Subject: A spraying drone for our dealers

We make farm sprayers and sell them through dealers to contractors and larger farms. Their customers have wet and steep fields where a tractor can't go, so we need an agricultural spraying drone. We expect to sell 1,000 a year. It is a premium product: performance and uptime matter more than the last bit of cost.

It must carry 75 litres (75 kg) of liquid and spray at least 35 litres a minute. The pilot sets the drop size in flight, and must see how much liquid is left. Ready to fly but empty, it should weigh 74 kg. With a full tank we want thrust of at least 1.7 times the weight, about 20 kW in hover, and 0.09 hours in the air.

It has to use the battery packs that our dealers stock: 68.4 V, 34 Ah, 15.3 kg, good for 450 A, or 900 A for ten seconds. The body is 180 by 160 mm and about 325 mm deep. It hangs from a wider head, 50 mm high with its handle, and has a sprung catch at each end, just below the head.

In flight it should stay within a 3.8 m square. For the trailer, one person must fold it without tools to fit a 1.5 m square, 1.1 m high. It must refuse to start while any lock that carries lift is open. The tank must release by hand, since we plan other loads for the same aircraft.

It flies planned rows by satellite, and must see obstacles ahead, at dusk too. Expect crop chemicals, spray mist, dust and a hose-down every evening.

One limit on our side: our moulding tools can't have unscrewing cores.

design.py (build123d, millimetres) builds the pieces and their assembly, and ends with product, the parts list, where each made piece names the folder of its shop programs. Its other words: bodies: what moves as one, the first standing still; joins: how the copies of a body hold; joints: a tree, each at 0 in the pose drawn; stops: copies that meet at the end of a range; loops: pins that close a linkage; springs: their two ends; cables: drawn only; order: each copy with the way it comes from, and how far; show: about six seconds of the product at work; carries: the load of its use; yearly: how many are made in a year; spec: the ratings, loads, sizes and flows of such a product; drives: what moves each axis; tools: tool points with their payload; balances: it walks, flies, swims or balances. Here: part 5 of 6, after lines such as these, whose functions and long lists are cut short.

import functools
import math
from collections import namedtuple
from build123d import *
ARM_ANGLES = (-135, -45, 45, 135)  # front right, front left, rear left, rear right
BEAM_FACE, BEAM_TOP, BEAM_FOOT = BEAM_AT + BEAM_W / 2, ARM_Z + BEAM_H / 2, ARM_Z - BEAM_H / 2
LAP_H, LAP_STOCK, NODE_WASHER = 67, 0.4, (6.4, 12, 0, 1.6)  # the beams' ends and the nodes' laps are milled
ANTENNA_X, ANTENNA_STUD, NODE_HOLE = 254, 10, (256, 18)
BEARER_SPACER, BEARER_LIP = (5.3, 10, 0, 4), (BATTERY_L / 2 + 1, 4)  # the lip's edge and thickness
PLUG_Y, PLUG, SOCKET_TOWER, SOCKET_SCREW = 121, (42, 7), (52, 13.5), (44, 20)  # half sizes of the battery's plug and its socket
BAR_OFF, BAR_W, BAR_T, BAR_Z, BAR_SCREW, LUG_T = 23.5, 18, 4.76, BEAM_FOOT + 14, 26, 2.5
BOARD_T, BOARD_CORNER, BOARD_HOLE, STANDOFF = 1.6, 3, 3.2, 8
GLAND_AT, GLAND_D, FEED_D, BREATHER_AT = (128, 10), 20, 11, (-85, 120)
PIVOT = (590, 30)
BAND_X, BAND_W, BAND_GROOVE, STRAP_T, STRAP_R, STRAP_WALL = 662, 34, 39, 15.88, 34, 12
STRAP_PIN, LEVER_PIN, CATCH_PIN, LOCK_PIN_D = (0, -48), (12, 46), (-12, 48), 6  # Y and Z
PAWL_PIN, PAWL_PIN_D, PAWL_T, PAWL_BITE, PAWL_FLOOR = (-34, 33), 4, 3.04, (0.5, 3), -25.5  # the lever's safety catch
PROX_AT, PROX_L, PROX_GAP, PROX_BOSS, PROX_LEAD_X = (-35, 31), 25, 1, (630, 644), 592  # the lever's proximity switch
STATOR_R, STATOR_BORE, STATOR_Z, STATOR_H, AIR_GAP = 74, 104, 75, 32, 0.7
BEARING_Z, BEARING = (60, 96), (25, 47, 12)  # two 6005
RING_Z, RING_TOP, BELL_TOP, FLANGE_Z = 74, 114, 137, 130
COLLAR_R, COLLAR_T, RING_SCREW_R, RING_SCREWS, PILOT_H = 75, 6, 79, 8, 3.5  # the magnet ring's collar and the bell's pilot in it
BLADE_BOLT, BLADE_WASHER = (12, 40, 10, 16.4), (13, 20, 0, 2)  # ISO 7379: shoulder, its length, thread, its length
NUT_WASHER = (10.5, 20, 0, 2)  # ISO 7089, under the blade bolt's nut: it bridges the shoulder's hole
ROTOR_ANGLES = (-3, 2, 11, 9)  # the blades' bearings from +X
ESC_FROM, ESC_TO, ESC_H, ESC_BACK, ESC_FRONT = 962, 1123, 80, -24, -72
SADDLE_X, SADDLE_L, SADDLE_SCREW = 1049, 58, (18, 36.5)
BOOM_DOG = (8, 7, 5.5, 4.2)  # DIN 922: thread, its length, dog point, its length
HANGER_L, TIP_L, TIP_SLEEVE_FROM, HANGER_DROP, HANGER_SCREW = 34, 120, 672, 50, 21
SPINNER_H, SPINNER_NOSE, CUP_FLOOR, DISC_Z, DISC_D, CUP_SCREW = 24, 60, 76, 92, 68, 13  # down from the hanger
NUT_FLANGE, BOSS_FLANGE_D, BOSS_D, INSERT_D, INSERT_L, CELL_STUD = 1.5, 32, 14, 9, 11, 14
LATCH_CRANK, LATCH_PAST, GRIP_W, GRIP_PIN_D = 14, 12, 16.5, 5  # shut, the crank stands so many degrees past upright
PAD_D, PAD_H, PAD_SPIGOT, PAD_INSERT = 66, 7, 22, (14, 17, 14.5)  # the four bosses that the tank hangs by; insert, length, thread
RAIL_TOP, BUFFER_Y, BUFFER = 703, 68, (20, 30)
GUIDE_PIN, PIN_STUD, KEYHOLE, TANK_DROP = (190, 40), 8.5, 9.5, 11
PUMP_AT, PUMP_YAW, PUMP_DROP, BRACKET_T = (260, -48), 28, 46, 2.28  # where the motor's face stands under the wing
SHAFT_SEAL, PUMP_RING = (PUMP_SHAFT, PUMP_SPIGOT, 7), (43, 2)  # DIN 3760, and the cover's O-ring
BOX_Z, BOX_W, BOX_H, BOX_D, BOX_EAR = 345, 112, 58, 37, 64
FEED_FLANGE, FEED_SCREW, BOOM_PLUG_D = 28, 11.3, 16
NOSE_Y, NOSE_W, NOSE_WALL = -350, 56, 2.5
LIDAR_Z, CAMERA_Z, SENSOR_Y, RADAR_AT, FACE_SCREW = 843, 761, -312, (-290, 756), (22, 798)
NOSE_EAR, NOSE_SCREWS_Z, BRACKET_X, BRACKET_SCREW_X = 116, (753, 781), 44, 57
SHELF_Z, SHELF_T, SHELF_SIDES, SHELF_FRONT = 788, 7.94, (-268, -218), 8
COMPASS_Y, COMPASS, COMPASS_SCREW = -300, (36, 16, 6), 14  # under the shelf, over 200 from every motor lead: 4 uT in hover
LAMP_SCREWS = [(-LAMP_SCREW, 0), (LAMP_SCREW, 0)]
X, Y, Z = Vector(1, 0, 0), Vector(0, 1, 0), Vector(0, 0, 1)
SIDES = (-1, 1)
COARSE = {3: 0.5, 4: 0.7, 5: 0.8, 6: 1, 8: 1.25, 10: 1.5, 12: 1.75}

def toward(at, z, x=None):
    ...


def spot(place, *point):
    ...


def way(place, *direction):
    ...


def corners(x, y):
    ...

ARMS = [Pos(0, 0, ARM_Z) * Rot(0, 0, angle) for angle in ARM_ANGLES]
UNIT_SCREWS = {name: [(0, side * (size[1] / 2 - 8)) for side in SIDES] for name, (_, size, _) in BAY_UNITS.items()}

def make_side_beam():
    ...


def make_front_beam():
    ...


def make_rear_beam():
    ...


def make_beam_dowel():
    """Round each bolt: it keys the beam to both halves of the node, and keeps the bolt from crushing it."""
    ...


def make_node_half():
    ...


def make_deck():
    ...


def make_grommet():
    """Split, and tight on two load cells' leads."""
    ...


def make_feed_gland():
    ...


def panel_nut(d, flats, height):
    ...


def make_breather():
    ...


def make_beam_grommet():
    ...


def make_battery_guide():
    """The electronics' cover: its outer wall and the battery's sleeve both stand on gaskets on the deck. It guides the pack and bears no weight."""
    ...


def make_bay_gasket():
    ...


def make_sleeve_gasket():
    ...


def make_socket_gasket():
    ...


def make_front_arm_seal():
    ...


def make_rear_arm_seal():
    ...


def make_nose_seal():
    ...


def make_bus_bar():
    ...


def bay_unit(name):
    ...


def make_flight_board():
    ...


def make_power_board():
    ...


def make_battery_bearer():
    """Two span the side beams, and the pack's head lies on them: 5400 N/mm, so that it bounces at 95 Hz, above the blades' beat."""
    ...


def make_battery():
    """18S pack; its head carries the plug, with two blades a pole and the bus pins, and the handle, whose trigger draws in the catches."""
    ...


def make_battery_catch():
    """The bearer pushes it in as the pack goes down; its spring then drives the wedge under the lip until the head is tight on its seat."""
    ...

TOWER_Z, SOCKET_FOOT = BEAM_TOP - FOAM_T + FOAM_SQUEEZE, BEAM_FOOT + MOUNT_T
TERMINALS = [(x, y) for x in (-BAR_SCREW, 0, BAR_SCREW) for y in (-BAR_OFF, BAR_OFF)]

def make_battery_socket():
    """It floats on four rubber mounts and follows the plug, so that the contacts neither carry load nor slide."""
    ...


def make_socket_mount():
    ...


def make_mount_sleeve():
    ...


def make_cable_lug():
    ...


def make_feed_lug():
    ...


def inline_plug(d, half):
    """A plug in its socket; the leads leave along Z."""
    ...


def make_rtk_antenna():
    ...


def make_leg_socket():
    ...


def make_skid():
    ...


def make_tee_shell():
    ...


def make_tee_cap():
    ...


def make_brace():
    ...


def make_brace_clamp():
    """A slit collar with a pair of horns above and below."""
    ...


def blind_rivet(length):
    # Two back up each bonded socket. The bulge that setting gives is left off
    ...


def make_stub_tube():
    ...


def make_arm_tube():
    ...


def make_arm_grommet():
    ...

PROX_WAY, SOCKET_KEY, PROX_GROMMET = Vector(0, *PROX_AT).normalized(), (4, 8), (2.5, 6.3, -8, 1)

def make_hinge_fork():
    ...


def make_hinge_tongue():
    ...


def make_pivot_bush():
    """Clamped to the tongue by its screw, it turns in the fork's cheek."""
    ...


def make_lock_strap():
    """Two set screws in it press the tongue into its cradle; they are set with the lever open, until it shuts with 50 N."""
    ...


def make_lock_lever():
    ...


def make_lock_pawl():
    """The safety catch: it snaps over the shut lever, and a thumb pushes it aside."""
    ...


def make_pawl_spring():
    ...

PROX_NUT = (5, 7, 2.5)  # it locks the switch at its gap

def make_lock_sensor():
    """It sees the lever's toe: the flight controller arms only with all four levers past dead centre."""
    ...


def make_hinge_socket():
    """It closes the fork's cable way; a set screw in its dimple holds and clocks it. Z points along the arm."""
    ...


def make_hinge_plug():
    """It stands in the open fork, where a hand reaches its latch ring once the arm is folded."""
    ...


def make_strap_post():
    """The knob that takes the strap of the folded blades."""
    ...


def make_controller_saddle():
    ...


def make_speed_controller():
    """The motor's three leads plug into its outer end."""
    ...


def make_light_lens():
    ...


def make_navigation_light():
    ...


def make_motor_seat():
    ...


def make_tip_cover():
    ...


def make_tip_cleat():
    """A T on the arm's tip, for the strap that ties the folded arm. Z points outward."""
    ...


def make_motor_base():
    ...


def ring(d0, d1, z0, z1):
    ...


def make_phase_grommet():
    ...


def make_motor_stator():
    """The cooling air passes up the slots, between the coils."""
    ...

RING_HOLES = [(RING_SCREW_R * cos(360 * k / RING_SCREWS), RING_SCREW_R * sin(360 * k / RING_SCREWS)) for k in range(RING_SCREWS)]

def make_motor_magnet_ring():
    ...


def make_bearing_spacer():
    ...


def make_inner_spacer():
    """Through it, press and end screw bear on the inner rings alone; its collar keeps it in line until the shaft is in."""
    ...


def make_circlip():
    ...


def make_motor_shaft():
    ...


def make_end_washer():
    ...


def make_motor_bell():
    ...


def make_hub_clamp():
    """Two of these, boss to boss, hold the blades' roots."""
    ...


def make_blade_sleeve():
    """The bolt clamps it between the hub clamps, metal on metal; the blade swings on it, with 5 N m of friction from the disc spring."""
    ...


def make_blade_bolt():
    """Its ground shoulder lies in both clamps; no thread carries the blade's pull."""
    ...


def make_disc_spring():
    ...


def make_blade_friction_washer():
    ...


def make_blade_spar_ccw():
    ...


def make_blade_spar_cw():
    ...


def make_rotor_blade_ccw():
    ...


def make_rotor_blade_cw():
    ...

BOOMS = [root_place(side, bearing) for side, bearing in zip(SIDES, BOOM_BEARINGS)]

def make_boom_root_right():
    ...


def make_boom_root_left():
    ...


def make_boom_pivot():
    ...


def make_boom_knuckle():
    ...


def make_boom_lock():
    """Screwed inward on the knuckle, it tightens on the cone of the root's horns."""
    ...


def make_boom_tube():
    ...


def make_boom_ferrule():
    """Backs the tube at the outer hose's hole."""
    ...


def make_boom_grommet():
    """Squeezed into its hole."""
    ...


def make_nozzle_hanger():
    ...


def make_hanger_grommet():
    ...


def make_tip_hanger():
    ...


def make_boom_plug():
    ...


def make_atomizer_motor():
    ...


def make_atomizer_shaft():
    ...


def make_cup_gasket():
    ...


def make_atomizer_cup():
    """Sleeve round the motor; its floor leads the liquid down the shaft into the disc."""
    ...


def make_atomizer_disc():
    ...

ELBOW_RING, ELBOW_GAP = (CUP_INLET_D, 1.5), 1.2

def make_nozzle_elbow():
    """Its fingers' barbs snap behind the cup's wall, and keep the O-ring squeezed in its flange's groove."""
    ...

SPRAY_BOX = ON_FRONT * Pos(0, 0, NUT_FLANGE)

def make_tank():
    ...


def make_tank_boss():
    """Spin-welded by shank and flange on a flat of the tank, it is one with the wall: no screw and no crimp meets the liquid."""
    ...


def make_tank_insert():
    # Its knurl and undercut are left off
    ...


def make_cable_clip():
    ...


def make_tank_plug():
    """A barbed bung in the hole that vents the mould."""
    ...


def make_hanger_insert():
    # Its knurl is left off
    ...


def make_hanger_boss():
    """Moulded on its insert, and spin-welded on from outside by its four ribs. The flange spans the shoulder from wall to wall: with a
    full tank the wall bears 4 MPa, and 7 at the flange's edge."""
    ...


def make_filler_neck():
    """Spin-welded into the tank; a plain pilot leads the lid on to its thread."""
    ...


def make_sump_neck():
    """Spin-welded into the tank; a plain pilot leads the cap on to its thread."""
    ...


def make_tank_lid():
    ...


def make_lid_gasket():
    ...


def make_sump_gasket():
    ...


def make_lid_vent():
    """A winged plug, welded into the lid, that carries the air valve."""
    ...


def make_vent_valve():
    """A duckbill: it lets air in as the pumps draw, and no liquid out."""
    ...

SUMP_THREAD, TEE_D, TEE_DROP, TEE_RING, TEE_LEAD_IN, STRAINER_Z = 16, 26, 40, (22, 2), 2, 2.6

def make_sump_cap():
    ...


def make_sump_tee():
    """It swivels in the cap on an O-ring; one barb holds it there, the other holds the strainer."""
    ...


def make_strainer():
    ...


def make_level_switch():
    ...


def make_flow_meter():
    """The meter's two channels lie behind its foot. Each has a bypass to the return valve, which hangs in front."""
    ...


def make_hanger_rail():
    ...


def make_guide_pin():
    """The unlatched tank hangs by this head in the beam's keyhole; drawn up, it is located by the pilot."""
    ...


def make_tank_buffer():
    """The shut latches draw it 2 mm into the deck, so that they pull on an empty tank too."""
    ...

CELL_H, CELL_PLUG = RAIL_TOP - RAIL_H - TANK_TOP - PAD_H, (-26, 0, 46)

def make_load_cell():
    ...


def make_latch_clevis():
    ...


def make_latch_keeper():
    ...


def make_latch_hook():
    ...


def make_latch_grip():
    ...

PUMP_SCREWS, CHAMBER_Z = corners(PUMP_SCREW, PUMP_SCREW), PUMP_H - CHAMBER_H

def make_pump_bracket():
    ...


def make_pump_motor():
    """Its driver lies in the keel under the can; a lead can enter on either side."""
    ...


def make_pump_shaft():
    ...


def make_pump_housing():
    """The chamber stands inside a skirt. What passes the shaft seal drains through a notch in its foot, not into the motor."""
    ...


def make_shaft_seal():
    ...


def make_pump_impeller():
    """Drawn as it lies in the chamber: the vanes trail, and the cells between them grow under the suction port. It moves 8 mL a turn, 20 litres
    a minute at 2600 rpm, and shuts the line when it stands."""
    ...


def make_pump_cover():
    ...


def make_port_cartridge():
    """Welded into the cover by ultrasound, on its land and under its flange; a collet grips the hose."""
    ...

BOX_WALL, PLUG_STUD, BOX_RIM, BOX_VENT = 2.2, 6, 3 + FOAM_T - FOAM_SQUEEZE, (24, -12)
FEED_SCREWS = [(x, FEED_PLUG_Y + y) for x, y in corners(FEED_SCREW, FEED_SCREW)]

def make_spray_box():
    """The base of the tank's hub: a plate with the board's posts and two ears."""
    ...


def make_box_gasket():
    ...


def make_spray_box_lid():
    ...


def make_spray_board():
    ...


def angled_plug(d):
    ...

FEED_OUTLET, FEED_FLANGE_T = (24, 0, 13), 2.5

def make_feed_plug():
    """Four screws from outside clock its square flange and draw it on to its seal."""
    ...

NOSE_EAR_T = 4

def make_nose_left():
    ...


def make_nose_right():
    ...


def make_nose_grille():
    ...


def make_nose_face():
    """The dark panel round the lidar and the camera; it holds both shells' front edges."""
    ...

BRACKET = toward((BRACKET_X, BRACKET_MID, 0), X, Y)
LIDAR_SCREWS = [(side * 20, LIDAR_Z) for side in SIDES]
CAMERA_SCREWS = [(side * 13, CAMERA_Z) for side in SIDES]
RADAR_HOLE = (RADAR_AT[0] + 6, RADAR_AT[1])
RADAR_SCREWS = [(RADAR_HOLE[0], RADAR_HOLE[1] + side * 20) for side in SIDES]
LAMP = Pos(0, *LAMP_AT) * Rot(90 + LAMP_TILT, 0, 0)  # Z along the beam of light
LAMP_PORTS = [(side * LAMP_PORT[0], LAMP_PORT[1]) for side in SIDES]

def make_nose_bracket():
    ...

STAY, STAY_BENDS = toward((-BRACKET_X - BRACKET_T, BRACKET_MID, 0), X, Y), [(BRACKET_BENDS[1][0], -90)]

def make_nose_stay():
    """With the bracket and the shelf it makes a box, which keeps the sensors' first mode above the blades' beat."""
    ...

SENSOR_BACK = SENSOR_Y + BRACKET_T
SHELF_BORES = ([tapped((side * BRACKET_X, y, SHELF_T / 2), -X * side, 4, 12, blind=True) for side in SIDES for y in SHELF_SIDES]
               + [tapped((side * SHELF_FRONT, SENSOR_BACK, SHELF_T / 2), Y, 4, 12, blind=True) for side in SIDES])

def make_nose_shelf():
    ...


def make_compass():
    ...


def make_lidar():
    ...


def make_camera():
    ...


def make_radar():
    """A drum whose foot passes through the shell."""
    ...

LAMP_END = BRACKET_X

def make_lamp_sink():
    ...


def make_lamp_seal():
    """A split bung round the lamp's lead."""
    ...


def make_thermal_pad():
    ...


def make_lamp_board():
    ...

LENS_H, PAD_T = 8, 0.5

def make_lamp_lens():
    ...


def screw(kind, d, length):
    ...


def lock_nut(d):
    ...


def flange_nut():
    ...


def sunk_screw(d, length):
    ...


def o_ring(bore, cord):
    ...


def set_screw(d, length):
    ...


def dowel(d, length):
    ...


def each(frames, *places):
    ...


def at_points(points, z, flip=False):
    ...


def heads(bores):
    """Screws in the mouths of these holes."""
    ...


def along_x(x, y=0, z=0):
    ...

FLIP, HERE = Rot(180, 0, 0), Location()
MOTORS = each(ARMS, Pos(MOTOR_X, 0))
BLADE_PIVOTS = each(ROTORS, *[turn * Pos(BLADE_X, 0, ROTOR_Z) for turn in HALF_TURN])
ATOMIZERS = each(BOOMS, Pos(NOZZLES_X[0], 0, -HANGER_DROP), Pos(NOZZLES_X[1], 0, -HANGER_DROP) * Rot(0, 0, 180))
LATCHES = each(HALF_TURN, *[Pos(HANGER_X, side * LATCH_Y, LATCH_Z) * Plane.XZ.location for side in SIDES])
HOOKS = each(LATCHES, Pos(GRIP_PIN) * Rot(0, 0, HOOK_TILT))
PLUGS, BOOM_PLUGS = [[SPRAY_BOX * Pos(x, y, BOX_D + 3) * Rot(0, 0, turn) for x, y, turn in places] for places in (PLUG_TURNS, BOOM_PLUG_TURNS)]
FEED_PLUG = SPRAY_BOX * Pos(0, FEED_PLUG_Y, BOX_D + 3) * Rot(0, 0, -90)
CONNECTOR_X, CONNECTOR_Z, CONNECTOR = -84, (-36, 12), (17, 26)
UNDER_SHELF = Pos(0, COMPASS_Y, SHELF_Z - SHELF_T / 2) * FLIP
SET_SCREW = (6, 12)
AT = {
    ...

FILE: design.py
    "Hub plug": PLUGS,
    "Hub nut": each(PLUGS, Pos(0, 0, -BOX_WALL) * FLIP),
    "Feed plug": [FEED_PLUG],
    "Feed screw": each([SPRAY_BOX], *at_points(FEED_SCREWS, BOX_D + 3 + FEED_FLANGE_T)),
    "Boom hub plug": BOOM_PLUGS,
    "Boom hub nut": each(BOOM_PLUGS, Pos(0, 0, -BOX_WALL) * FLIP),
    "Boom connector": each(BOOMS, *[along_x(CONNECTOR_X, 0, z) for z in CONNECTOR_Z]),

    "Nose bracket": [BRACKET],
    "Nose stay": [STAY],
    "Nose shelf": [Pos(0, 0, SHELF_Z - SHELF_T / 2)],
    "Shelf screw": [Pos(0, 0, SHELF_Z - SHELF_T / 2) * head * Pos(0, 0, BRACKET_T) for head in heads(SHELF_BORES)],
    "Compass": [UNDER_SHELF],
    "Compass screw": each([UNDER_SHELF], *at_points([(side * COMPASS_SCREW, 0) for side in SIDES], COMPASS[2])),
    "Bracket screw": [toward((side * BRACKET_SCREW_X, -BEAM_FACE - BRACKET_T, z), -Y) for side in SIDES for z in NOSE_SCREWS_Z],
    "Lidar": [toward((0, SENSOR_Y, LIDAR_Z), -Y, X)],
    "Camera": [toward((0, SENSOR_Y, CAMERA_Z), -Y, X)],
    "Sensor screw": [toward((x, SENSOR_BACK, z), Y) for x, z in LIDAR_SCREWS + CAMERA_SCREWS],
    "Radar": [toward((BRACKET_X + BRACKET_T, *RADAR_HOLE), X, Y)],
    "Radar screw": [toward((BRACKET_X, *p), -X) for p in RADAR_SCREWS],
    "Nose left": [HERE],
    "Nose right": [HERE],
    "Nose screw": [toward((side * NOSE_EAR, -BEAM_FACE - NOSE_EAR_T - 0.15, z), -Y) for side in SIDES for z in NOSE_SCREWS_Z],
    "Nose grille": [toward((-NOSE_W, *RADAR_AT), -X, Y) * Rot(0, 0, 35)],
    "Nose face": [HERE],
    "Face screw": [toward((side * FACE_SCREW[0], SENSOR_Y - 2.5, FACE_SCREW[1]), -Y) for side in SIDES],
    "Lamp sink": [LAMP],
    "Lamp seal": [LAMP],
    "Thermal pad": [LAMP],
    "Lamp board": [LAMP * Pos(0, 0, PAD_T)],
    "Lamp lens": [LAMP * Pos(0, 0, PAD_T + BOARD_T)],
    "Lens screw": each([LAMP], *at_points(LAMP_SCREWS, PAD_T + BOARD_T + LENS_H)),
    "Lamp screw": each([LAMP], *[toward((side * (LAMP_END + BRACKET_T), *port), X * side) for side in SIDES for port in LAMP_PORTS]),
}

SCREWS = {
    "Node bolt": ("cap", 6, 100), "Leg bolt": ("cap", 6, 100), "Deck screw": ("button", 4, 8), "Board screw": ("button", 3, 6),
    "Module screw": ("button", 4, 8), "Shelf screw": ("button", 4, 12), "Bell screw": ("sunk", 5, 16),
    "Socket screw": ("button", 4, 16), "Bearer screw": ("button", 5, 40), "Terminal screw": ("cap", 6, 16),
    "Guide screw": ("button", 4, 8), "Socket bolt": ("button", 5, 50),
    "Tee bolt": ("button", 5, 50),
    "Brace clamp screw": ("cap", 4, 12), "Pivot screw": ("button", 10, 40),
    "Saddle screw": ("cap", 4, 12), "Seat screw": ("cap", 6, 20), "Cover screw": ("button", 4, 16), "Cleat screw": ("tapping", 2.9, 9.5),
    "Motor screw": ("cap", 6, 35), "Shaft screw": ("cap", 8, 20), "Hub screw": ("cap", 6, 55), "Ring screw": ("button", 4, 16),
    "Root screw": ("cap", 5, 16), "Knuckle screw": ("cap", 3, 6), "Hanger key": ("button", 3, 4), "Hanger screw": ("button", 4, 16),
    "Atomizer screw": ("cap", 3, 10),
    "Cup screw": ("cap", 3, 25), "Disc screw": ("button", 3, 10), "Tank screw": ("button", 5, 12), "Cell screw": ("cap", 8, 12),
    "Clevis screw": ("button", 5, 10),
    "Pump screw": ("cap", 4, 45), "Box screw": ("tapping", 2.9, 13),
    "Bracket screw": ("button", 5, 8), "Sensor screw": ("cap", 3, 8),
    "Radar screw": ("button", 5, 8), "Nose screw": ("button", 5, 10), "Face screw": ("tapping", 2.9, 9.5), "Lens screw": ("button", 3, 14),
    "Lamp screw": ("button", 4, 8), "Compass screw": ("button", 3, 12), "Feed screw": ("tapping", 2.9, 9.5)}
NUTS = {"Socket nut": 5, "Tee nut": 5, "Blade nut": 10}
PINS = {"Strap pin": (6, 32), "Catch pin": (6, 22), "Lever pin": (6, 22), "Pawl pin": (PAWL_PIN_D, 12), "Clevis pin": (6, 26),
        "Keeper pin": (6, 16), "Grip pin": (GRIP_PIN_D, 16)}


def copies(name, piece=None):
    """The piece at each of its places; screws, nuts and pins are known by their names."""
    if piece is None:
        piece = screw(*SCREWS[name]) if name in SCREWS else lock_nut(NUTS[name]) if name in NUTS else dowel(*PINS[name])
    return [place * piece for place in AT[name]]


if __name__ == "__main__":
    assembly = Compound(children=[
        *copies("Side beam", make_side_beam()),  # Side beam
        *copies("Front beam", make_front_beam()),  # Front beam
        *copies("Rear beam", make_rear_beam()),  # Rear beam
        *copies("Node half", make_node_half()),  # Node half
        *copies("Beam dowel", make_beam_dowel()),  # Beam dowel
        *copies("Node washer", ring(*NODE_WASHER)),  # Node washer
        *copies("Node bolt"),  # Node bolt
        *copies("Leg bolt"),  # Leg bolt
        *copies("Node nut", flange_nut()),  # Node nut
        *copies("Leg nut", flange_nut()),  # Leg nut
        *copies("Deck", make_deck()),  # Deck
        *copies("Deck screw"),  # Deck screw
        *copies("Grommet", make_grommet()),  # Grommet
        *copies("Beam grommet", make_beam_grommet()),  # Beam grommet
        *copies("Standoff", ring(3, 4.2, 0, STANDOFF)),  # Standoff
        *copies("Flight board", make_flight_board()),  # Flight board
        *copies("Power board", make_power_board()),  # Power board
        *copies("Board screw"),  # Board screw
        *copies("Fuse block", bay_unit("Fuse block")),  # Fuse block
        *copies("Motion sensor", bay_unit("Motion sensor")),  # Motion sensor
        *copies("Vision computer", bay_unit("Vision computer")),  # Vision computer
        *copies("Radio link", bay_unit("Radio link")),  # Radio link
        *copies("Module screw"),  # Module screw
        *copies("Feed gland", make_feed_gland()),  # Feed gland
        *copies("Gland nut", panel_nut(GLAND_D, 24, 5)),  # Gland nut
        *copies("Breather", make_breather()),  # Breather
        *copies("Battery socket", make_battery_socket()),  # Battery socket
        *copies("Socket mount", make_socket_mount()),  # Socket mount
        *copies("Mount sleeve", make_mount_sleeve()),  # Mount sleeve
        *copies("Socket screw"),  # Socket screw
        *copies("Bus bar", make_bus_bar()),  # Bus bar
        *copies("Cable lug", make_cable_lug()),  # Cable lug
        *copies("Feed lug", make_feed_lug()),  # Feed lug
        *copies("Terminal screw"),  # Terminal screw
        *copies("Bay gasket", make_bay_gasket()),  # Bay gasket
        *copies("Sleeve gasket", make_sleeve_gasket()),  # Sleeve gasket
        *copies("Socket gasket", make_socket_gasket()),  # Socket gasket
        *copies("Front arm seal", make_front_arm_seal()),  # Front arm seal
        *copies("Rear arm seal", make_rear_arm_seal()),  # Rear arm seal
        *copies("Nose seal", make_nose_seal()),  # Nose seal
        *copies("Battery guide", make_battery_guide()),  # Battery guide
        *copies("Guide screw"),  # Guide screw
        *copies("Bearer spacer", ring(*BEARER_SPACER)),  # Bearer spacer
        *copies("Battery bearer", make_battery_bearer()),  # Battery bearer
        *copies("Bearer screw"),  # Bearer screw
        *copies("Battery", make_battery()),  # Battery
        *copies("Battery catch", make_battery_catch()),  # Battery catch
        *copies("RTK antenna", make_rtk_antenna()),  # RTK antenna
        *copies("Leg socket", make_leg_socket()),  # Leg socket
        *copies("Skid", make_skid()),  # Skid
        *copies("Tee shell", make_tee_shell()),  # Tee shell
        *copies("Tee cap", make_tee_cap()),  # Tee cap
        *copies("Brace", make_brace()),  # Brace
        *copies("Socket bolt"),  # Socket bolt
        *copies("Socket nut"),  # Socket nut
        *copies("Tee bolt"),  # Tee bolt
        *copies("Tee nut"),  # Tee nut
        *copies("Brace clamp", make_brace_clamp()),  # Brace clamp
        *copies("Brace clamp screw"),  # Brace clamp screw
        *copies("Stub tube", make_stub_tube()),  # Stub tube
        *copies("Hinge fork", make_hinge_fork()),  # Hinge fork
        *copies("Fork rivet", blind_rivet(12)),  # Fork rivet
        *copies("Strap post", make_strap_post()),  # Strap post
        *copies("Strap pin"),  # Strap pin
        *copies("Catch pin"),  # Catch pin
        *copies("Pawl spring", make_pawl_spring()),  # Pawl spring
        *copies("Lock pawl", make_lock_pawl()),  # Lock pawl
        *copies("Pawl pin"),  # Pawl pin
        *copies("Hinge socket", make_hinge_socket()),  # Hinge socket
        *copies("Hinge plug", make_hinge_plug()),  # Hinge plug
        *copies("Socket key", set_screw(*SOCKET_KEY)),  # Socket key
        *copies("Lock strap", make_lock_strap()),  # Lock strap
        *copies("Sensor grommet", ring(*PROX_GROMMET)),  # Sensor grommet
        *copies("Lock sensor", make_lock_sensor()),  # Lock sensor
        *copies("Sensor nut", panel_nut(*PROX_NUT)),  # Sensor nut
        *copies("Strap screw", set_screw(*SET_SCREW)),  # Strap screw
        *copies("Lever pin"),  # Lever pin
        *copies("Lever spring", ring(6.4, 12, 0, 0.5)),  # Lever spring
        *copies("Lock lever", make_lock_lever()),  # Lock lever
        *copies("Hinge tongue", make_hinge_tongue()),  # Hinge tongue
        *copies("Tongue rivet", blind_rivet(9)),  # Tongue rivet
        *copies("Pivot bush", make_pivot_bush()),  # Pivot bush
        *copies("Pivot screw"),  # Pivot screw
        *copies("Arm tube", make_arm_tube()),  # Arm tube
        *copies("Arm grommet", make_arm_grommet()),  # Arm grommet
        *copies("Speed controller", make_speed_controller()),  # Speed controller
        *copies("Navigation light", make_navigation_light()),  # Navigation light
        *copies("Light lens", make_light_lens()),  # Light lens
        *copies("Controller saddle", make_controller_saddle()),  # Controller saddle
        *copies("Saddle screw"),  # Saddle screw
        *copies("Motor seat", make_motor_seat()),  # Motor seat
        *copies("Seat screw"),  # Seat screw
        *copies("Tip cover", make_tip_cover()),  # Tip cover
        *copies("Cover screw"),  # Cover screw
        *copies("Tip cleat", make_tip_cleat()),  # Tip cleat
        *copies("Cleat screw"),  # Cleat screw
        *copies("Motor base", make_motor_base()),  # Motor base
        *copies("Motor screw"),  # Motor screw
        *copies("Phase grommet", make_phase_grommet()),  # Phase grommet
        *copies("Motor stator", make_motor_stator()),  # Motor stator
        *copies("Bearing outer ring", ring(32.6, BEARING[1], 0, BEARING[2])),  # Bearing outer ring
        *copies("Bearing spacer", make_bearing_spacer()),  # Bearing spacer
        *copies("Inner spacer", make_inner_spacer()),  # Inner spacer
        *copies("Circlip", make_circlip()),  # Circlip
        *copies("Bearing inner ring", ring(BEARING[0], 32, 0, BEARING[2])),  # Bearing inner ring
        *copies("Motor shaft", make_motor_shaft()),  # Motor shaft
        *copies("End washer", make_end_washer()),  # End washer
        *copies("Shaft screw"),  # Shaft screw
        *copies("Motor magnet ring", make_motor_magnet_ring()),  # Motor magnet ring
        *copies("Motor bell", make_motor_bell()),  # Motor bell
        *copies("Ring screw"),  # Ring screw
        *copies("Bell screw", sunk_screw(*SCREWS["Bell screw"][1:])),  # Bell screw
        *copies("Hub clamp", make_hub_clamp()),  # Hub clamp
        *copies("Hub screw"),  # Hub screw
        *copies("Blade bolt", make_blade_bolt()),  # Blade bolt
        *copies("Blade washer", ring(*BLADE_WASHER)),  # Blade washer
        *copies("Disc spring", make_disc_spring()),  # Disc spring
        *copies("Blade nut washer", ring(*NUT_WASHER)),  # Blade nut washer
        *copies("Blade nut"),  # Blade nut
        *copies("Blade sleeve", make_blade_sleeve()),  # Blade sleeve
        *copies("Blade friction washer", make_blade_friction_washer()),  # Blade friction washer
        *copies("Blade spar CCW", make_blade_spar_ccw()),  # Blade spar CCW
        *copies("Blade spar CW", make_blade_spar_cw()),  # Blade spar CW
        *copies("Rotor blade CCW", make_rotor_blade_ccw()),  # Rotor blade CCW
        *copies("Rotor blade CW", make_rotor_blade_cw()),  # Rotor blade CW
        *copies("Boom root right", make_boom_root_right()),  # Boom root right
        *copies("Boom root left", make_boom_root_left()),  # Boom root left
        *copies("Root screw"),  # Root screw
        *copies("Boom pivot", make_boom_pivot()),  # Boom pivot
        *copies("Boom knuckle", make_boom_knuckle()),  # Boom knuckle
        *copies("Knuckle screw"),  # Knuckle screw
        *copies("Boom lock", make_boom_lock()),  # Boom lock
        *copies("Boom tube", make_boom_tube()),  # Boom tube
        *copies("Boom ferrule", make_boom_ferrule()),  # Boom ferrule
        *copies("Boom grommet", make_boom_grommet()),  # Boom grommet
        *copies("Nozzle hanger", make_nozzle_hanger()),  # Nozzle hanger
        *copies("Hanger grommet", make_hanger_grommet()),  # Hanger grommet
        *copies("Tip hanger", make_tip_hanger()),  # Tip hanger
        *copies("Hanger key"),  # Hanger key
        *copies("Hanger screw"),  # Hanger screw
        *copies("Boom plug", make_boom_plug()),  # Boom plug
        *copies("Atomizer motor", make_atomizer_motor()),  # Atomizer motor
        *copies("Atomizer screw"),  # Atomizer screw
        *copies("Cup gasket", make_cup_gasket()),  # Cup gasket
        *copies("Atomizer cup", make_atomizer_cup()),  # Atomizer cup
        *copies("Cup screw"),  # Cup screw
        *copies("Nozzle elbow", make_nozzle_elbow()),  # Nozzle elbow
        *copies("Elbow ring", o_ring(*ELBOW_RING)),  # Elbow ring
        *copies("Atomizer shaft", make_atomizer_shaft()),  # Atomizer shaft
        *copies("Atomizer disc", make_atomizer_disc()),  # Atomizer disc
        *copies("Disc screw"),  # Disc screw
        *copies("Tank", make_tank()),  # Tank
        *copies("Filler neck", make_filler_neck()),  # Filler neck
        *copies("Sump neck", make_sump_neck()),  # Sump neck
        *copies("Tank boss", make_tank_boss()),  # Tank boss
        *copies("Tank insert", make_tank_insert()),  # Tank insert
        *copies("Hanger boss", make_hanger_boss()),  # Hanger boss
        *copies("Hanger insert", make_hanger_insert()),  # Hanger insert
        *copies("Tank plug", make_tank_plug()),  # Tank plug
        *copies("Tank lid", make_tank_lid()),  # Tank lid
        *copies("Lid gasket", make_lid_gasket()),  # Lid gasket
        *copies("Lid vent", make_lid_vent()),  # Lid vent
        *copies("Vent valve", make_vent_valve()),  # Vent valve
        *copies("Sump cap", make_sump_cap()),  # Sump cap
        *copies("Sump gasket", make_sump_gasket()),  # Sump gasket
        *copies("Sump tee", make_sump_tee()),  # Sump tee
        *copies("Tee ring", o_ring(*TEE_RING)),  # Tee ring
        *copies("Strainer", make_strainer()),  # Strainer
        *copies("Level switch", make_level_switch()),  # Level switch

        *copies("Flow meter", make_flow_meter()),  # Flow meter
        *copies("Cable clip", make_cable_clip()),  # Cable clip
        *copies("Tank screw"),  # Tank screw
        *copies("Load cell", make_load_cell()),  # Load cell
        *copies("Hanger rail", make_hanger_rail()),  # Hanger rail
        *copies("Cell screw"),  # Cell screw
        *copies("Guide pin", make_guide_pin()),  # Guide pin
        *copies("Tank buffer", make_tank_buffer()),  # Tank buffer
        *copies("Latch clevis", make_latch_clevis()),  # Latch clevis
        *copies("Latch keeper", make_latch_keeper()),  # Latch keeper
        *copies("Clevis screw"),  # Clevis screw
        *copies("Clevis pin"),  # Clevis pin
        *copies("Keeper pin"),  # Keeper pin
        *copies("Latch spring", ring(6.4, 12, 0, 0.5)),  # Latch spring
        *copies("Latch hook", make_latch_hook()),  # Latch hook
        *copies("Latch grip", make_latch_grip()),  # Latch grip
        *copies("Grip pin"),  # Grip pin
        *copies("Pump bracket", make_pump_bracket()),  # Pump bracket
        *copies("Pump motor", make_pump_motor()),  # Pump motor
        *copies("Pump housing", make_pump_housing()),  # Pump housing
        *copies("Pump shaft", make_pump_shaft()),  # Pump shaft
        *copies("Shaft seal", make_shaft_seal()),  # Shaft seal
        *copies("Pump impeller", make_pump_impeller()),  # Pump impeller
        *copies("Pump ring", o_ring(*PUMP_RING)),  # Pump ring
        *copies("Pump cover", make_pump_cover()),  # Pump cover
        *copies("Port cartridge", make_port_cartridge()),  # Port cartridge
        *copies("Pump screw"),  # Pump screw
        *copies("Spray box", make_spray_box()),  # Spray box
        *copies("Spray board", make_spray_board()),  # Spray board
        *copies("Box gasket", make_box_gasket()),  # Box gasket
        *copies("Spray box lid", make_spray_box_lid()),  # Spray box lid
        *copies("Box screw"),  # Box screw
        *copies("Hub plug", angled_plug(12)),  # Hub plug
        *copies("Hub nut", panel_nut(12, 15, 2.8)),  # Hub nut
        *copies("Feed plug", make_feed_plug()),  # Feed plug
        *copies("Feed screw"),  # Feed screw
        *copies("Boom hub plug", angled_plug(BOOM_PLUG_D)),  # Boom hub plug
        *copies("Boom hub nut", panel_nut(BOOM_PLUG_D, 19, 2.8)),  # Boom hub nut
        *copies("Boom connector", inline_plug(*CONNECTOR)),  # Boom connector
        *copies("Nose bracket", make_nose_bracket()),  # Nose bracket
        *copies("Nose stay", make_nose_stay()),  # Nose stay
        *copies("Nose shelf", make_nose_shelf()),  # Nose shelf
        *copies("Shelf screw"),  # Shelf screw
        *copies("Compass", make_compass()),  # Compass
        *copies("Compass screw"),  # Compass screw
        *copies("Bracket screw"),  # Bracket screw
        *copies("Lidar", make_lidar()),  # Lidar
        *copies("Camera", make_camera()),  # Camera
        *copies("Sensor screw"),  # Sensor screw
        *copies("Radar", make_radar()),  # Radar
        *copies("Radar screw"),  # Radar screw
        *copies("Nose left", make_nose_left()),  # Nose left
        *copies("Nose right", make_nose_right()),  # Nose right
        *copies("Nose screw"),  # Nose screw
        *copies("Nose grille", make_nose_grille()),  # Nose grille
        *copies("Nose face", make_nose_face()),  # Nose face
        *copies("Face screw"),  # Face screw
        *copies("Lamp sink", make_lamp_sink()),  # Lamp sink
        *copies("Lamp seal", make_lamp_seal()),  # Lamp seal
        *copies("Thermal pad", make_thermal_pad()),  # Thermal pad
        *copies("Lamp board", make_lamp_board()),  # Lamp board
        *copies("Lamp lens", make_lamp_lens()),  # Lamp lens
        *copies("Lens screw"),  # Lens screw
        *copies("Lamp screw"),  # Lamp screw
    ])

# ---------------------------------------------------------------- the product
EXTRUDED, PLATE, DIE_CAST, NYLON = "aluminium 6063-T6", "aluminium 6061-T6", "aluminium A380", "PA6-GF30"
ANODISED, PAINTED, BLACK, GREY, ORANGE = "#1b1b1d anodised", "#252527 paint", "#1c1c1e plastic", "#74757d plastic", "#f26a1b plastic"
MADE = [
    (PLATE, ANODISED, "Side beam", "Front beam", "Rear beam", "Brace", "Brace clamp", "Lock strap", "Motor seat", "Hub clamp", "Boom tube",
     "Boom ferrule", "Hanger rail", "Latch clevis", "Latch keeper", "Stub tube", "Arm tube", "Nose shelf",
     "Battery bearer"),
    ("aluminium 6061-O", ANODISED, "Skid"),  # bought and bent annealed, then quenched and aged to T6
    (EXTRUDED, ANODISED, "Controller saddle", "Nozzle hanger", "Tip hanger", "Lamp sink"),
    (PLATE, "aluminium", "Bearing spacer", "Inner spacer", "Beam dowel"),
    ("aluminium 5052-H32", ANODISED, "Deck", "Pump bracket", "Nose bracket", "Nose stay"),
    (DIE_CAST, PAINTED, "Node half", "Leg socket", "Motor base", "Motor bell"),
    ("aluminium A356", PAINTED, "Hinge fork", "Hinge tongue", "Boom root right", "Boom root left"),
    ("stainless steel 304", "stainless steel", "End washer", "Latch hook"),
    ("stainless steel 304", "blackened steel", "Lock lever", "Lock pawl"),
    ("stainless steel 304", "stainless steel", "Pawl spring"),
    ("stainless steel 303", "stainless steel", "Motor shaft", "Blade sleeve", "Guide pin"),
    ("phosphor bronze", "nickel", "Pivot bush"),
    ("copper", "tin", "Bus bar"),
    (NYLON, BLACK, "Battery guide", "Tee shell", "Tee cap", "Tip cleat", "Blade spar CCW", "Blade spar CW", "Rotor blade CCW", "Rotor blade CW",
     "Boom knuckle"),
    (PLATE, "#505156 anodised", "Boom lock"),
    ("PP-GF30", BLACK, "Atomizer cup", "Atomizer disc", "Sump cap", "Pump housing", "Pump cover"),
    ("PP", "#55565b plastic", "Tank lid"),
    ("PP", ORANGE, "Lid vent"),
    (NYLON, ORANGE, "Latch grip"),
    ("ASA", GREY, "Tip cover", "Nose left", "Nose right"),
    ("ASA", BLACK, "Nose face", "Nose grille", "Spray box", "Spray box lid"),
    ("PC", "clear", "Lamp lens"),
    ("HDPE", "#e4e4e6 plastic", "Tank", "Filler neck", "Sump neck", "Hanger boss"),
    ("acetal (POM)", BLACK, "Blade friction washer"),
    ("rubber FKM", "black rubber", "Sump gasket", "Cup gasket"),
    ("foam", "black rubber", "Box gasket", "Bay gasket", "Sleeve gasket", "Socket gasket", "Front arm seal", "Rear arm seal", "Nose seal",
     "Lid gasket"),
    ("FR4", "green", "Flight board", "Power board", "Spray board"),
    ("FR4", "white", "Lamp board")]


def thread(male, d, a, b, pitch=None):
    return {"male": male, "d": d, "pitch": pitch or COARSE[d], "from": list(a), "to": list(b)}


def sockets(d, points, z0, z1):
    return [thread(False, d, (x, y, z0), (x, y, z1)) for x, y in points]


def unit(name, grams, material="aluminium", finish="#1b1b1d paint", threads=(), **more):
    return {"bought": name, "grams": grams, "material": material, "finish": finish, **({"threads": list(threads)} if threads else {}), **more}


LIFT_MOTOR = "frameless outrunner motor 148 x 32, 36N42P, 68.4 V 5000 W"
CONTROLLER = "potted FOC speed controller 68.4 V 100 A (200 A peak), CAN"
SPINNER = "sealed brushless atomizer motor 68.4 V 450 W with driver, IP67"
PUMP_MOTOR = "sealed brushless motor 68.4 V 250 W 3000 rpm with driver and Hall sensors, IP67"
PACK = "lithium battery 18S 68.4 V 34 Ah, 450 A (900 A for 10 s), with protection, CAN, thermistor, fuse, power switch and two sprung catches"
ARM_CONNECTOR = "hybrid bulkhead connector, 2 x 120 A (250 A peak) and 5 signal poles, keyed, push-pull latch, IP67"
WELD_BOSS = "blind spin-weld boss, HDPE, 32 flange, with a moulded-in stainless insert M5"
STAINLESS = {"material": "stainless steel 316", "finish": "stainless steel"}
BOUGHT = {
    "Standoff": {"bought": f"STANDOFF M3x{STANDOFF}"},
    "Node washer": {"bought": "ISO7089 M6 300 HV zinc flake", "finish": "blackened steel"},
    **dict.fromkeys(("Node nut", "Leg nut"), unit("flange lock nut ISO 7043 M6 class 10, zinc flake", 3.5, "steel", "blackened steel",
                                                  sockets(6, [(0, 0)], 0, 7.3))),
    **{name: unit(bought, grams, threads=sockets(4, UNIT_SCREWS[name], 0, 8)) for name, bought, grams in (
        ("Fuse block", "covered fuse block with keyed plugs, fuses 50 A and 10 A, 125 V DC, 20 kA", 110),
        ("Motion sensor", "damped triple inertial sensor, 12 V 1 W, IP67", 45),
        ("Vision computer", "vision computer 12 V 10 W, Ethernet, video and two CAN buses, IP67", 160),
        ("Radio link", "control and video radio 2.4 GHz, 12 V 5 W, Ethernet and serial, IP67", 65))},
    "Feed gland": unit("cable gland M20 x 1.5, IP68", 11, "PA6", BLACK, [thread(True, GLAND_D, (0, 0, 0), (0, 0, 8), 1.5)]),
    "Gland nut": unit("panel nut M20 x 1.5", 2, "PA6", BLACK, [thread(False, GLAND_D, (0, 0, 0), (0, 0, 5), 1.5)]),
    "Breather": unit("self-adhesive vent 12 mm, membrane on a polyester carrier", 0.1, "PET", "white plastic"),
    "Grommet": unit("split sealing grommet 22 mm with two 3 mm holes, for 2 mm sheet", 3, "rubber", "black rubber"),
    "Beam grommet": unit("cable sleeve 17 x 22, 40 long", 9, "rubber", "black rubber"),
    "Arm grommet": unit("cable grommet 22 x 25, for tube", 1, "rubber", "black rubber"),
    "Boom grommet": unit("cable grommet 17 x 20, for tube", 1, "rubber EPDM", "black rubber"),
    "Hanger grommet": unit("oblong hose grommet 13 x 20, 34 long", 3, "rubber EPDM", "black rubber"),
    "Phase grommet": unit("cable grommet 8 x 11, for 5 mm plate", 1, "silicone", "black rubber"),
    "Lamp seal": unit("split sealing insert 4 x 7", 1, "silicone", "black rubber"),
    "Battery": unit(PACK, 15250, "PC", BLACK),
    "Battery catch": unit(PACK, 25),
    "Battery socket": unit("battery socket, two blades a pole and CAN pins, 80 V 450 A (900 A for 10 s)", 340, NYLON, BLACK,
                           sockets(6, TERMINALS, BAR_Z, BAR_Z - 10) + sockets(4, corners(*SOCKET_SCREW), SOCKET_FOOT, SOCKET_FOOT + 9)),
    "Socket mount": unit("damping grommet 9 mm, 40 Shore A, for 2 mm sheet", 1, "rubber EPDM", "black rubber"),
    "Mount sleeve": unit("flanged sleeve M4 for damping grommets", 1.5, **STAINLESS),
    "Bearer spacer": unit("spacer 5.3 x 10 x 4", 0.6, finish=ANODISED),
    "Cable lug": unit("twin cable lug 2 x 16 mm2, M6", 18, "copper", "tin"),
    "Feed lug": unit("angled cable lug 10 mm2, M6", 7, "copper", "tin"),
    "Hinge socket": unit(ARM_CONNECTOR, 34, NYLON, BLACK),
    "Hinge plug": unit(ARM_CONNECTOR, 24, NYLON, BLACK),
    "Socket key": {"bought": f"ISO4026 M{SOCKET_KEY[0]}x{SOCKET_KEY[1]} stainless with thread lock", "finish": "blackened steel"},
    "Lock sensor": unit("inductive proximity switch M5 x 0.5, range 2.5 mm, 5 V, IP67", 3, **STAINLESS,
                        threads=[thread(True, 5, (0, 0, -0.4), (0, 0, 0.4 - PROX_L), 0.5)]),
    "Sensor nut": unit("lock nut M5 x 0.5", 0.5, **STAINLESS, threads=[thread(False, PROX_NUT[0], (0, 0, 0), (0, 0, PROX_NUT[2]), 0.5)]),
    "Sensor grommet": unit("split cable sleeve 2.5 x 6, 9 long", 0.3, "rubber EPDM", "black rubber"),
    "RTK antenna": unit("antenna for GNSS (3.3 V helix) and 2.4 GHz link, M10 stud", 80, "ASA", BLACK, [thread(True, 10, (0, 0, 0), (0, 0, -ANTENNA_STUD))]),
    "Strap post": unit("mushroom knob 28 mm, M6 stud", 12, NYLON, BLACK, [thread(True, 6, (0, 0, 0), (0, 0, -6))]),
    "Fork rivet": unit("countersunk blind rivet 4.8 x 12", 2, "stainless steel 304", "blackened steel"),
    "Tongue rivet": unit("countersunk blind rivet 4.8 x 9", 2, "stainless steel 304", "blackened steel"),
    "Strap screw": {"bought": f"ISO4026 M{SET_SCREW[0]}x{SET_SCREW[1]} stainless with thread lock", "finish": "blackened steel"},
    **dict.fromkeys(("Lever spring", "Latch spring"), {"bought": "DIN137 M6 stainless A4", **STAINLESS}),
    "Speed controller": unit(CONTROLLER, 680,
                             threads=[thread(False, 4, (SADDLE_X + x, ESC_BACK, z), (SADDLE_X + x, ESC_BACK - 10, z))
                                      for x, z in corners(*SADDLE_SCREW)]),
    "Navigation light": unit(CONTROLLER, 27, "PC", "#3a3a3e plastic"),
    "Light lens": unit(CONTROLLER, 3, "PC", "white plastic"),
    "Motor stator": unit(LIFT_MOTOR, 1650, "copper", "#3a2a20 paint"),
    "Motor magnet ring": unit(LIFT_MOTOR, 900, "steel", threads=sockets(4, RING_HOLES, RING_TOP, RING_TOP - COLLAR_T)),
    "Blade bolt": unit("shoulder screw ISO 7379 12 x 40, M10, class 12.9 zinc flake", 60, "steel", "blackened steel",
                       [thread(True, BLADE_BOLT[2], (0, 0, -BLADE_BOLT[1]), (0, 0, -BLADE_BOLT[1] - BLADE_BOLT[3]))]),
    "Blade washer": unit("washer ISO 7092 12, 300 HV zinc flake", 3, "steel", "blackened steel"),
    "Blade nut washer": {"bought": "ISO7089 M10 300 HV zinc flake", "finish": "blackened steel"},
    "Disc spring": unit("disc spring DIN 2093 C 35.5 x 18.3 x 0.9, stainless 1.4568", 5, **STAINLESS),
    "Bearing outer ring": {"bought": "BEARING 6005 2RS C3"},
    "Bearing inner ring": {"bought": "BEARING 6005 2RS C3"},
    "Circlip": unit("circlip DIN 472, 47 x 1.75", 6, "spring steel", "blackened steel", flexible=True),
    "Boom pivot": unit("pan head screw with full dog point DIN 922 M8, stainless with thread lock", 6, "stainless steel 304", "blackened steel",
                       [thread(True, BOOM_DOG[0], (0, 0, 0), (0, 0, -BOOM_DOG[1]))]),
    "Boom plug": unit("tube plug 30 x 1.5", 9, "rubber EPDM", "black rubber"),
    "Atomizer motor": unit(SPINNER, 280, threads=sockets(3, [(0, side * HANGER_SCREW) for side in SIDES], 0, -8)
                           + sockets(3, [(0, side * CUP_SCREW) for side in SIDES], -SPINNER_NOSE, 8 - SPINNER_NOSE)),
    "Atomizer shaft": unit(SPINNER, 15, "stainless steel 316", "stainless steel", sockets(3, [(0, 0)], -DISC_Z, 10 - DISC_Z)),
    "Nozzle elbow": unit("push-in stem elbow 9 mm", 5, "PP", BLACK),
    "Tank boss": unit(WELD_BOSS, 2.3, "HDPE", "#e4e4e6 plastic"),
    "Tank insert": unit(WELD_BOSS, 4, "stainless steel 316", "stainless steel", sockets(5, [(0, 0)], NUT_FLANGE, 1 - INSERT_L)),
    "Hanger insert": unit("blind moulding-in insert M8, 14 x 17, knurled", 14, **STAINLESS, threads=sockets(8, [(0, 0)], PAD_H, PAD_H - PAD_INSERT[2])),
    "Cable clip": unit("P-clip 6 mm for M5", 1, "PA6", BLACK),
    "Tank buffer": unit("rubber buffer 20 x 30, 45 Shore A, M6 stud", 16, "rubber CR", "black rubber", [thread(True, 6, (0, 0, 0), (0, 0, -PIN_STUD))]),
    "Tank plug": unit("sealing plug 7 mm", 1, "rubber FKM", "black rubber"),
    "Vent valve": unit("duckbill valve 7 mm", 1, "rubber FKM", "black rubber"),
    "Sump tee": unit("swivel tee, 26 stem, push-in 16 x 16 x 12", 22, "PP", BLACK),
    **{name: {"bought": f"ORING {bore}x{cord}", "material": "rubber FKM"}
       for name, (bore, cord) in (("Tee ring", TEE_RING), ("Elbow ring", ELBOW_RING), ("Pump ring", PUMP_RING))},
    "Strainer": unit("suction strainer 44 x 42, 50 mesh", 11, "PP", "white plastic"),
    "Level switch": unit("float level switch 12 V, 16 mm push-in seal", 14, "PP", BLACK),
    "Flow meter": unit("two-channel electromagnetic flow meter 12 V with return valve, 2 x 20 L/min", 310, "PP", BLACK),
    "Load cell": unit("S-beam load cell 3.3 V, 100 kg, M8, with keyed plug", 55, "aluminium", "#4a4a4e paint",
                      [thread(True, 8, (0, 0, 0), (0, 0, -CELL_STUD)), *sockets(8, [(0, 0)], CELL_H, CELL_H - 14)]),
    "Pump motor": unit(PUMP_MOTOR, 590, threads=sockets(4, PUMP_SCREWS, 0, -10)),
    "Pump shaft": unit(PUMP_MOTOR, 32, **STAINLESS),
    "Shaft seal": unit("rotary shaft seal DIN 3760 A 10 x 22 x 7, FKM with a stainless spring", 3, "rubber FKM", "black rubber"),
    "Pump impeller": unit("flexible impeller 45 x 19, six vanes, FKM on a stainless D hub 10 mm", 19, "rubber FKM", "black rubber"),
    "Port cartridge": unit("weld-in push-fit cartridge for 16 mm tube, 21 x 17, FKM seal", 4, "PP", BLACK),
    "Hub plug": unit("M12 panel socket with angled plug, keyed, IP67: K-coded 16 A for the pumps, A-coded for the sensors", 16, NYLON, BLACK,
                     [thread(True, 12, (0, 0, 0), (0, 0, -PLUG_STUD), 1)]),
    "Feed plug": unit("M23 hybrid square-flange socket with seal and angled plug, 2 x 50 A 125 V and CAN, keyed, IP67", 55, NYLON, BLACK),
    "Boom hub plug": unit("M16 hybrid panel socket with angled plug, 4 x 20 A 125 V and 4 signal poles, keyed, IP67", 28, NYLON, BLACK,
                          [thread(True, BOOM_PLUG_D, (0, 0, 0), (0, 0, -PLUG_STUD), 1)]),
    "Boom hub nut": unit("panel nut M16 x 1", 3, "brass", "nickel", [thread(False, BOOM_PLUG_D, (0, 0, 0), (0, 0, 2.8), 1)]),
    "Hub nut": unit("panel nut M12 x 1", 2, "brass", "nickel", [thread(False, 12, (0, 0, 0), (0, 0, 2.8), 1)]),
    "Thermal pad": unit("thermal pad 0.5 mm, 3 W/mK", 5, "silicone", "grey rubber"),
    "Boom connector": unit("inline plug and socket, 2 x 20 A 125 V and 2 signal poles, keyed, IP67", 16, NYLON, BLACK),
    "Compass": unit("potted three-axis compass, 12 V 0.3 W, CAN, with keyed plug", 8, "PBT", BLACK),
    "Lidar": unit("lidar 360 x 90 degrees, 12 V 8 W, Ethernet, IP67", 265, threads=sockets(3, [(x, 0) for x, _ in LIDAR_SCREWS], 0, 8)),
    "Camera": unit("low-light camera 1080p, 12 V 3 W, serial video, IP67", 70, threads=sockets(3, [(x, 0) for x, _ in CAMERA_SCREWS], 0, 8)),
    "Radar": unit("millimetre-wave phased-array radar 12 V 12 W, CAN in and out, IP67", 480, "PC", "#8b8c94 plastic",
                  sockets(5, [(0, side * 20) for side in SIDES], 0, 10))}
STANDARD = {"cap": "ISO4762 M", "button": "ISO7380 M", "sunk": "ISO10642 M", "tapping": "TAPPING "}
HIGH_TENSILE = ("Node bolt", "Leg bolt", "Hub screw")
PATCHES = {**dict.fromkeys(("Cup screw", "Box screw", "Lens screw", "Module screw", "Socket screw", "Board screw"), " with sealing patch"),
           **dict.fromkeys(("Cover screw", "Tank screw", "Nose screw", "Radar screw"), " with nylon patch")}


def bought_screw(name):
    """A bolt has a lock nut; other machine screws have thread lock, or a patch where they seal or touch ASA or PC."""
    kind, d, length = SCREWS[name]
    lock = PATCHES.get(name, "" if kind == "tapping" or name.endswith("bolt") else " with thread lock")
    return {"bought": f"{STANDARD[kind]}{d}x{length} {'class 10.9 zinc flake' if name in HIGH_TENSILE else 'stainless'}{lock}",
            "finish": "blackened steel"}


PIECES = {**{name: {"folder": name.lower().replace(" ", "_"), "material": material, "finish": finish} for material, finish, *names in MADE
             for name in names},
          **BOUGHT,
          **{name: bought_screw(name) for name in SCREWS},
          **{name: {"bought": f"ISO7040 M{d} stainless", "finish": "blackened steel"} for name, d in NUTS.items()},
          **{name: {"bought": f"ISO2338 {d}x{length} stainless A4", **STAINLESS} for name, (d, length) in PINS.items()}}


def share(name, k=0, of=1):
    """The numbers of a piece's copies in the k-th of so many like units."""
    return range(len(AT[name]) * k // of, len(AT[name]) * (k + 1) // of)


def named(*names, k=0, of=1):
    return [f"{name}-{n + 1}" for name in names for n in share(name, k, of)]


def xyz(vector):
    return [round(value, 5) for value in vector]


ROOTS = named("Boom root right", "Boom root left")
SPARS, BLADES = [[copy for k in (0, 1) for hand in ("CCW", "CW") for copy in named(f"{piece} {hand}", k=k, of=2)]
                 for piece in ("Blade spar", "Rotor blade")]


def alike(label, count, *names):
    return {f"{label} {k + 1}": named(*names, k=k, of=count) for k in range(count)}


BODIES = {
    "frame": named("Rear beam"),
    **alike("arm", 4, "Hinge tongue", "Tongue rivet", "Pivot bush", "Pivot screw", "Arm tube", "Arm grommet", "Speed controller",
            "Navigation light", "Light lens", "Controller saddle", "Saddle screw",
            "Motor seat", "Seat screw", "Tip cover", "Cover screw", "Tip cleat", "Cleat screw", "Motor base", "Motor screw", "Phase grommet",
            "Motor stator", "Bearing outer ring", "Bearing spacer", "Circlip"),
    "battery": named("Battery"),
    **alike("battery catch", 2, "Battery catch"),
    **alike("catch", 4, "Lock pawl"),
    **alike("strap", 4, "Lock strap", "Strap screw", "Lever pin", "Lever spring"),
    **alike("lever", 4, "Lock lever"),
    **alike("rotor", 4, "Motor shaft", "Bearing inner ring", "End washer", "Shaft screw", "Motor magnet ring", "Motor bell", "Hub clamp", "Hub screw",
            "Inner spacer", "Bell screw", "Ring screw", "Blade bolt", "Blade washer", "Disc spring", "Blade nut washer", "Blade nut", "Blade sleeve",
            "Blade friction washer"),
    **{f"blade {k + 1}": list(pair) for k, pair in enumerate(zip(BLADES, SPARS))},
    **alike("boom", 2, "Boom knuckle", "Knuckle screw", "Boom tube", "Boom ferrule", "Boom grommet", "Nozzle hanger", "Hanger grommet", "Tip hanger",
            "Hanger key", "Hanger screw", "Boom plug", "Atomizer motor", "Atomizer screw", "Cup gasket", "Atomizer cup", "Cup screw",
            "Nozzle elbow", "Elbow ring"),
    **alike("boom lock", 2, "Boom lock"),
    **alike("disc", 4, "Atomizer shaft", "Atomizer disc", "Disc screw"),
    **alike("latch", 4, "Latch grip"),
    **alike("hook", 4, "Latch hook", "Grip pin"),
    "tank": named("Tank", "Filler neck", "Sump neck", "Tank boss", "Tank insert", "Hanger boss", "Hanger insert", "Tank plug", "Sump cap",
                  "Sump gasket", "Sump tee", "Tee ring", "Strainer", "Level switch", "Flow meter", "Tank screw", "Load cell", "Hanger rail", "Cell screw",
                  "Guide pin", "Tank buffer", "Latch keeper", "Keeper pin", "Cable clip",
                  "Pump bracket", "Pump motor", "Pump housing", "Shaft seal", "Pump ring", "Pump cover", "Port cartridge", "Pump screw",
                  "Spray box", "Spray board", "Box gasket", "Spray box lid", "Box screw", "Hub plug", "Hub nut", "Feed plug", "Feed screw",
                  "Boom hub plug", "Boom hub nut")
    + named("Clevis screw", "Breather", k=1, of=2),
    **alike("lid", 2, "Tank lid", "Lid gasket", "Lid vent", "Vent valve"),
    **alike("pump", 2, "Pump shaft", "Pump impeller")}


def joined(a, b, how, of):
    """Each copy of a with each copy of b, in each of so many like units."""
    return [[p, q, how] for k in range(of) for p in named(a, k=k, of=of) for q in named(b, k=k, of=of)]


# Welds in plastics are spin or ultrasonic welds; the lamp's lens is bedded in silicone.
JOINS = [join for row in [
    ("Standoff", "Deck", "press", 1),
    ("Stub tube", "Hinge fork", "glue", 4), ("Arm tube", "Hinge tongue", "glue", 4), ("Fork rivet", "Stub tube", "crimp", 4),
    ("Tongue rivet", "Arm tube", "crimp", 4),
    ("Bay gasket", "Deck", "glue", 1), ("Sleeve gasket", "Deck", "glue", 1), ("Socket gasket", "Battery socket", "glue", 1),
    *[(seal, "Bay gasket", "glue", 1) for seal in ("Front arm seal", "Rear arm seal", "Nose seal")],
    ("Pawl pin", "Hinge fork", "press", 4), ("Sensor grommet", "Hinge fork", "press", 4),
    ("Strap pin", "Hinge fork", "press", 4), ("Catch pin", "Hinge fork", "press", 4), ("Lever pin", "Lock strap", "press", 4),
    ("Motor seat", "Arm tube", "clamp", 4), ("Controller saddle", "Arm tube", "clamp", 4), ("Motor stator", "Motor base", "glue", 4),
    ("Bearing outer ring", "Motor base", "press", 4),
    ("Circlip", "Motor base", "snap", 4), ("Bearing inner ring", "Motor shaft", "press", 4), ("Motor magnet ring", "Motor bell", "press", 4),
    ("Boom tube", "Boom knuckle", "glue", 2), ("Boom ferrule", "Boom tube", "glue", 2), ("Boom plug", "Boom tube", "press", 2),
    ("Boom grommet", "Boom tube", "press", 2),
    ("Nozzle elbow", "Atomizer cup", "snap", 4), ("Nozzle hanger", "Boom tube", "clamp", 2), ("Tip hanger", "Boom tube", "clamp", 2),
    ("Filler neck", "Tank", "weld", 1), ("Sump neck", "Tank", "weld", 1), ("Tank boss", "Tank", "weld", 1), ("Hanger boss", "Tank", "weld", 1),
    ("Hanger boss", "Hanger insert", "overmould", 4),
    ("Level switch", "Tank", "snap", 1), ("Sump tee", "Sump cap", "snap", 1), ("Strainer", "Sump tee", "snap", 1),
    ("Clevis pin", "Latch clevis", "press", 4), ("Keeper pin", "Latch keeper", "press", 4),
    ("Grip pin", "Latch hook", "press", 4), ("Shaft seal", "Pump housing", "press", 2), ("Port cartridge", "Pump cover", "weld", 2),
    ("Tank plug", "Tank", "press", 1), ("Lid gasket", "Tank lid", "press", 2), ("Lid vent", "Tank lid", "weld", 2),
    ("Vent valve", "Lid vent", "press", 2),
    ("Nose grille", "Nose right", "glue", 1), ("Lamp lens", "Lamp board", "glue", 1), ("Lamp seal", "Lamp sink", "press", 1)]
         for join in joined(*row)] + [[clamp, "Brace-1", "clamp"] for clamp in named("Brace clamp")]
JOINS += [["Breather-1", "Deck-1", "glue"], ["Breather-2", "Spray box-1", "glue"], *[[*pair, "overmould"] for pair in zip(BLADES, SPARS)],
          *[[*pair, "clamp"] for pair in zip(ROOTS, named("Skid"))]]

ARM_FOLD, STRAP_SWING, LEVER_SWING, BLADE_FOLD, BOOM_FOLD, LATCH_OPEN, LID_TURNS = 130, 234, 96, (-107, 107), (-1, 125), 124, 6
STRAP_OPEN, LEVER_OPEN, PAWL_SWING, BLADE_STOW = 130, 60, 10, 87
SPIN = (1, -1, 1, -1)


def hinge(name, on, place, point=(0, 0, 0), axis=Z, moves=None, **more):
    return {"name": name, "type": "hinge", "on": on, "moves": moves or name, "at": xyz(spot(place, *point)), "axis": xyz(way(place, *axis)), **more}


def stowed(k):
    """The hub square to its arm, and both blades laid along the arm."""
    turn = (90 - ROTOR_ANGLES[k] + ARM_ANGLES[k]) % 360
    return {f"rotor {k + 1}": turn * SPIN[k] % 360, f"blade {2 * k + 1}": -BLADE_STOW, f"blade {2 * k + 2}": BLADE_STOW}


def unlocked(k):
    return {f"catch {k + 1}": PAWL_SWING, f"lever {k + 1}": LEVER_OPEN, f"strap {k + 1}": STRAP_OPEN}


JOINTS = []
for k, arm in enumerate(ARMS):
    n = k + 1
    JOINTS += [
        hinge(f"catch {n}", "frame", arm, (BAND_X, *PAWL_PIN), -X, range=[0, PAWL_SWING]),
        hinge(f"strap {n}", "frame", arm, (BAND_X, *STRAP_PIN), -X, range=[0, STRAP_SWING], after={f"catch {n}": PAWL_SWING, f"lever {n}": LEVER_OPEN},
              holds_by=[f"Lock lever-{n}", f"Catch pin-{n}"]),
        hinge(f"lever {n}", f"strap {n}", arm, (BAND_X, *LEVER_PIN), -X, range=[0, LEVER_SWING], after={f"catch {n}": PAWL_SWING},
              holds_by=[f"Lock pawl-{n}", f"Lock lever-{n}"]),
        hinge(f"arm {n}", "frame", arm, (*PIVOT, 0), range=[0, ARM_FOLD], after={**unlocked(k), **stowed(k), **stowed((k + 1) % 4)},
              holds_by=[f"Strap screw-{2 * n}", f"Hinge tongue-{n}"]),
        hinge(f"rotor {n}", f"arm {n}", MOTORS[k], (0, 0, STATOR_Z), Z * SPIN[k]),
        *[hinge(f"blade {j + 1}", f"rotor {n}", BLADE_PIVOTS[j], range=list(BLADE_FOLD), holds_by=[f"Blade friction washer-{2 * j + 1}", BLADES[j]])
          for j in (2 * k, 2 * k + 1)],
        hinge(f"disc {n}", f"boom {k // 2 + 1}", ATOMIZERS[k], (0, 0, -SPINNER_NOSE), -Z),
        hinge(f"latch {n}", "frame", LATCHES[k], axis=-Z, range=[0, LATCH_OPEN], holds_by=[f"Latch spring-{2 * n}", f"Latch grip-{n}"]),
        hinge(f"hook {n}", f"latch {n}", HOOKS[k])]
JOINTS.append({**hinge("tank", "frame", HERE, (0, 0, RAIL_TOP)), "type": "slide", "range": [-TANK_DROP, 0],
               "after": {f"latch {k + 1}": LATCH_OPEN for k in range(4)}, "holds_by": ["Latch hook-1", "Keeper pin-1"]})
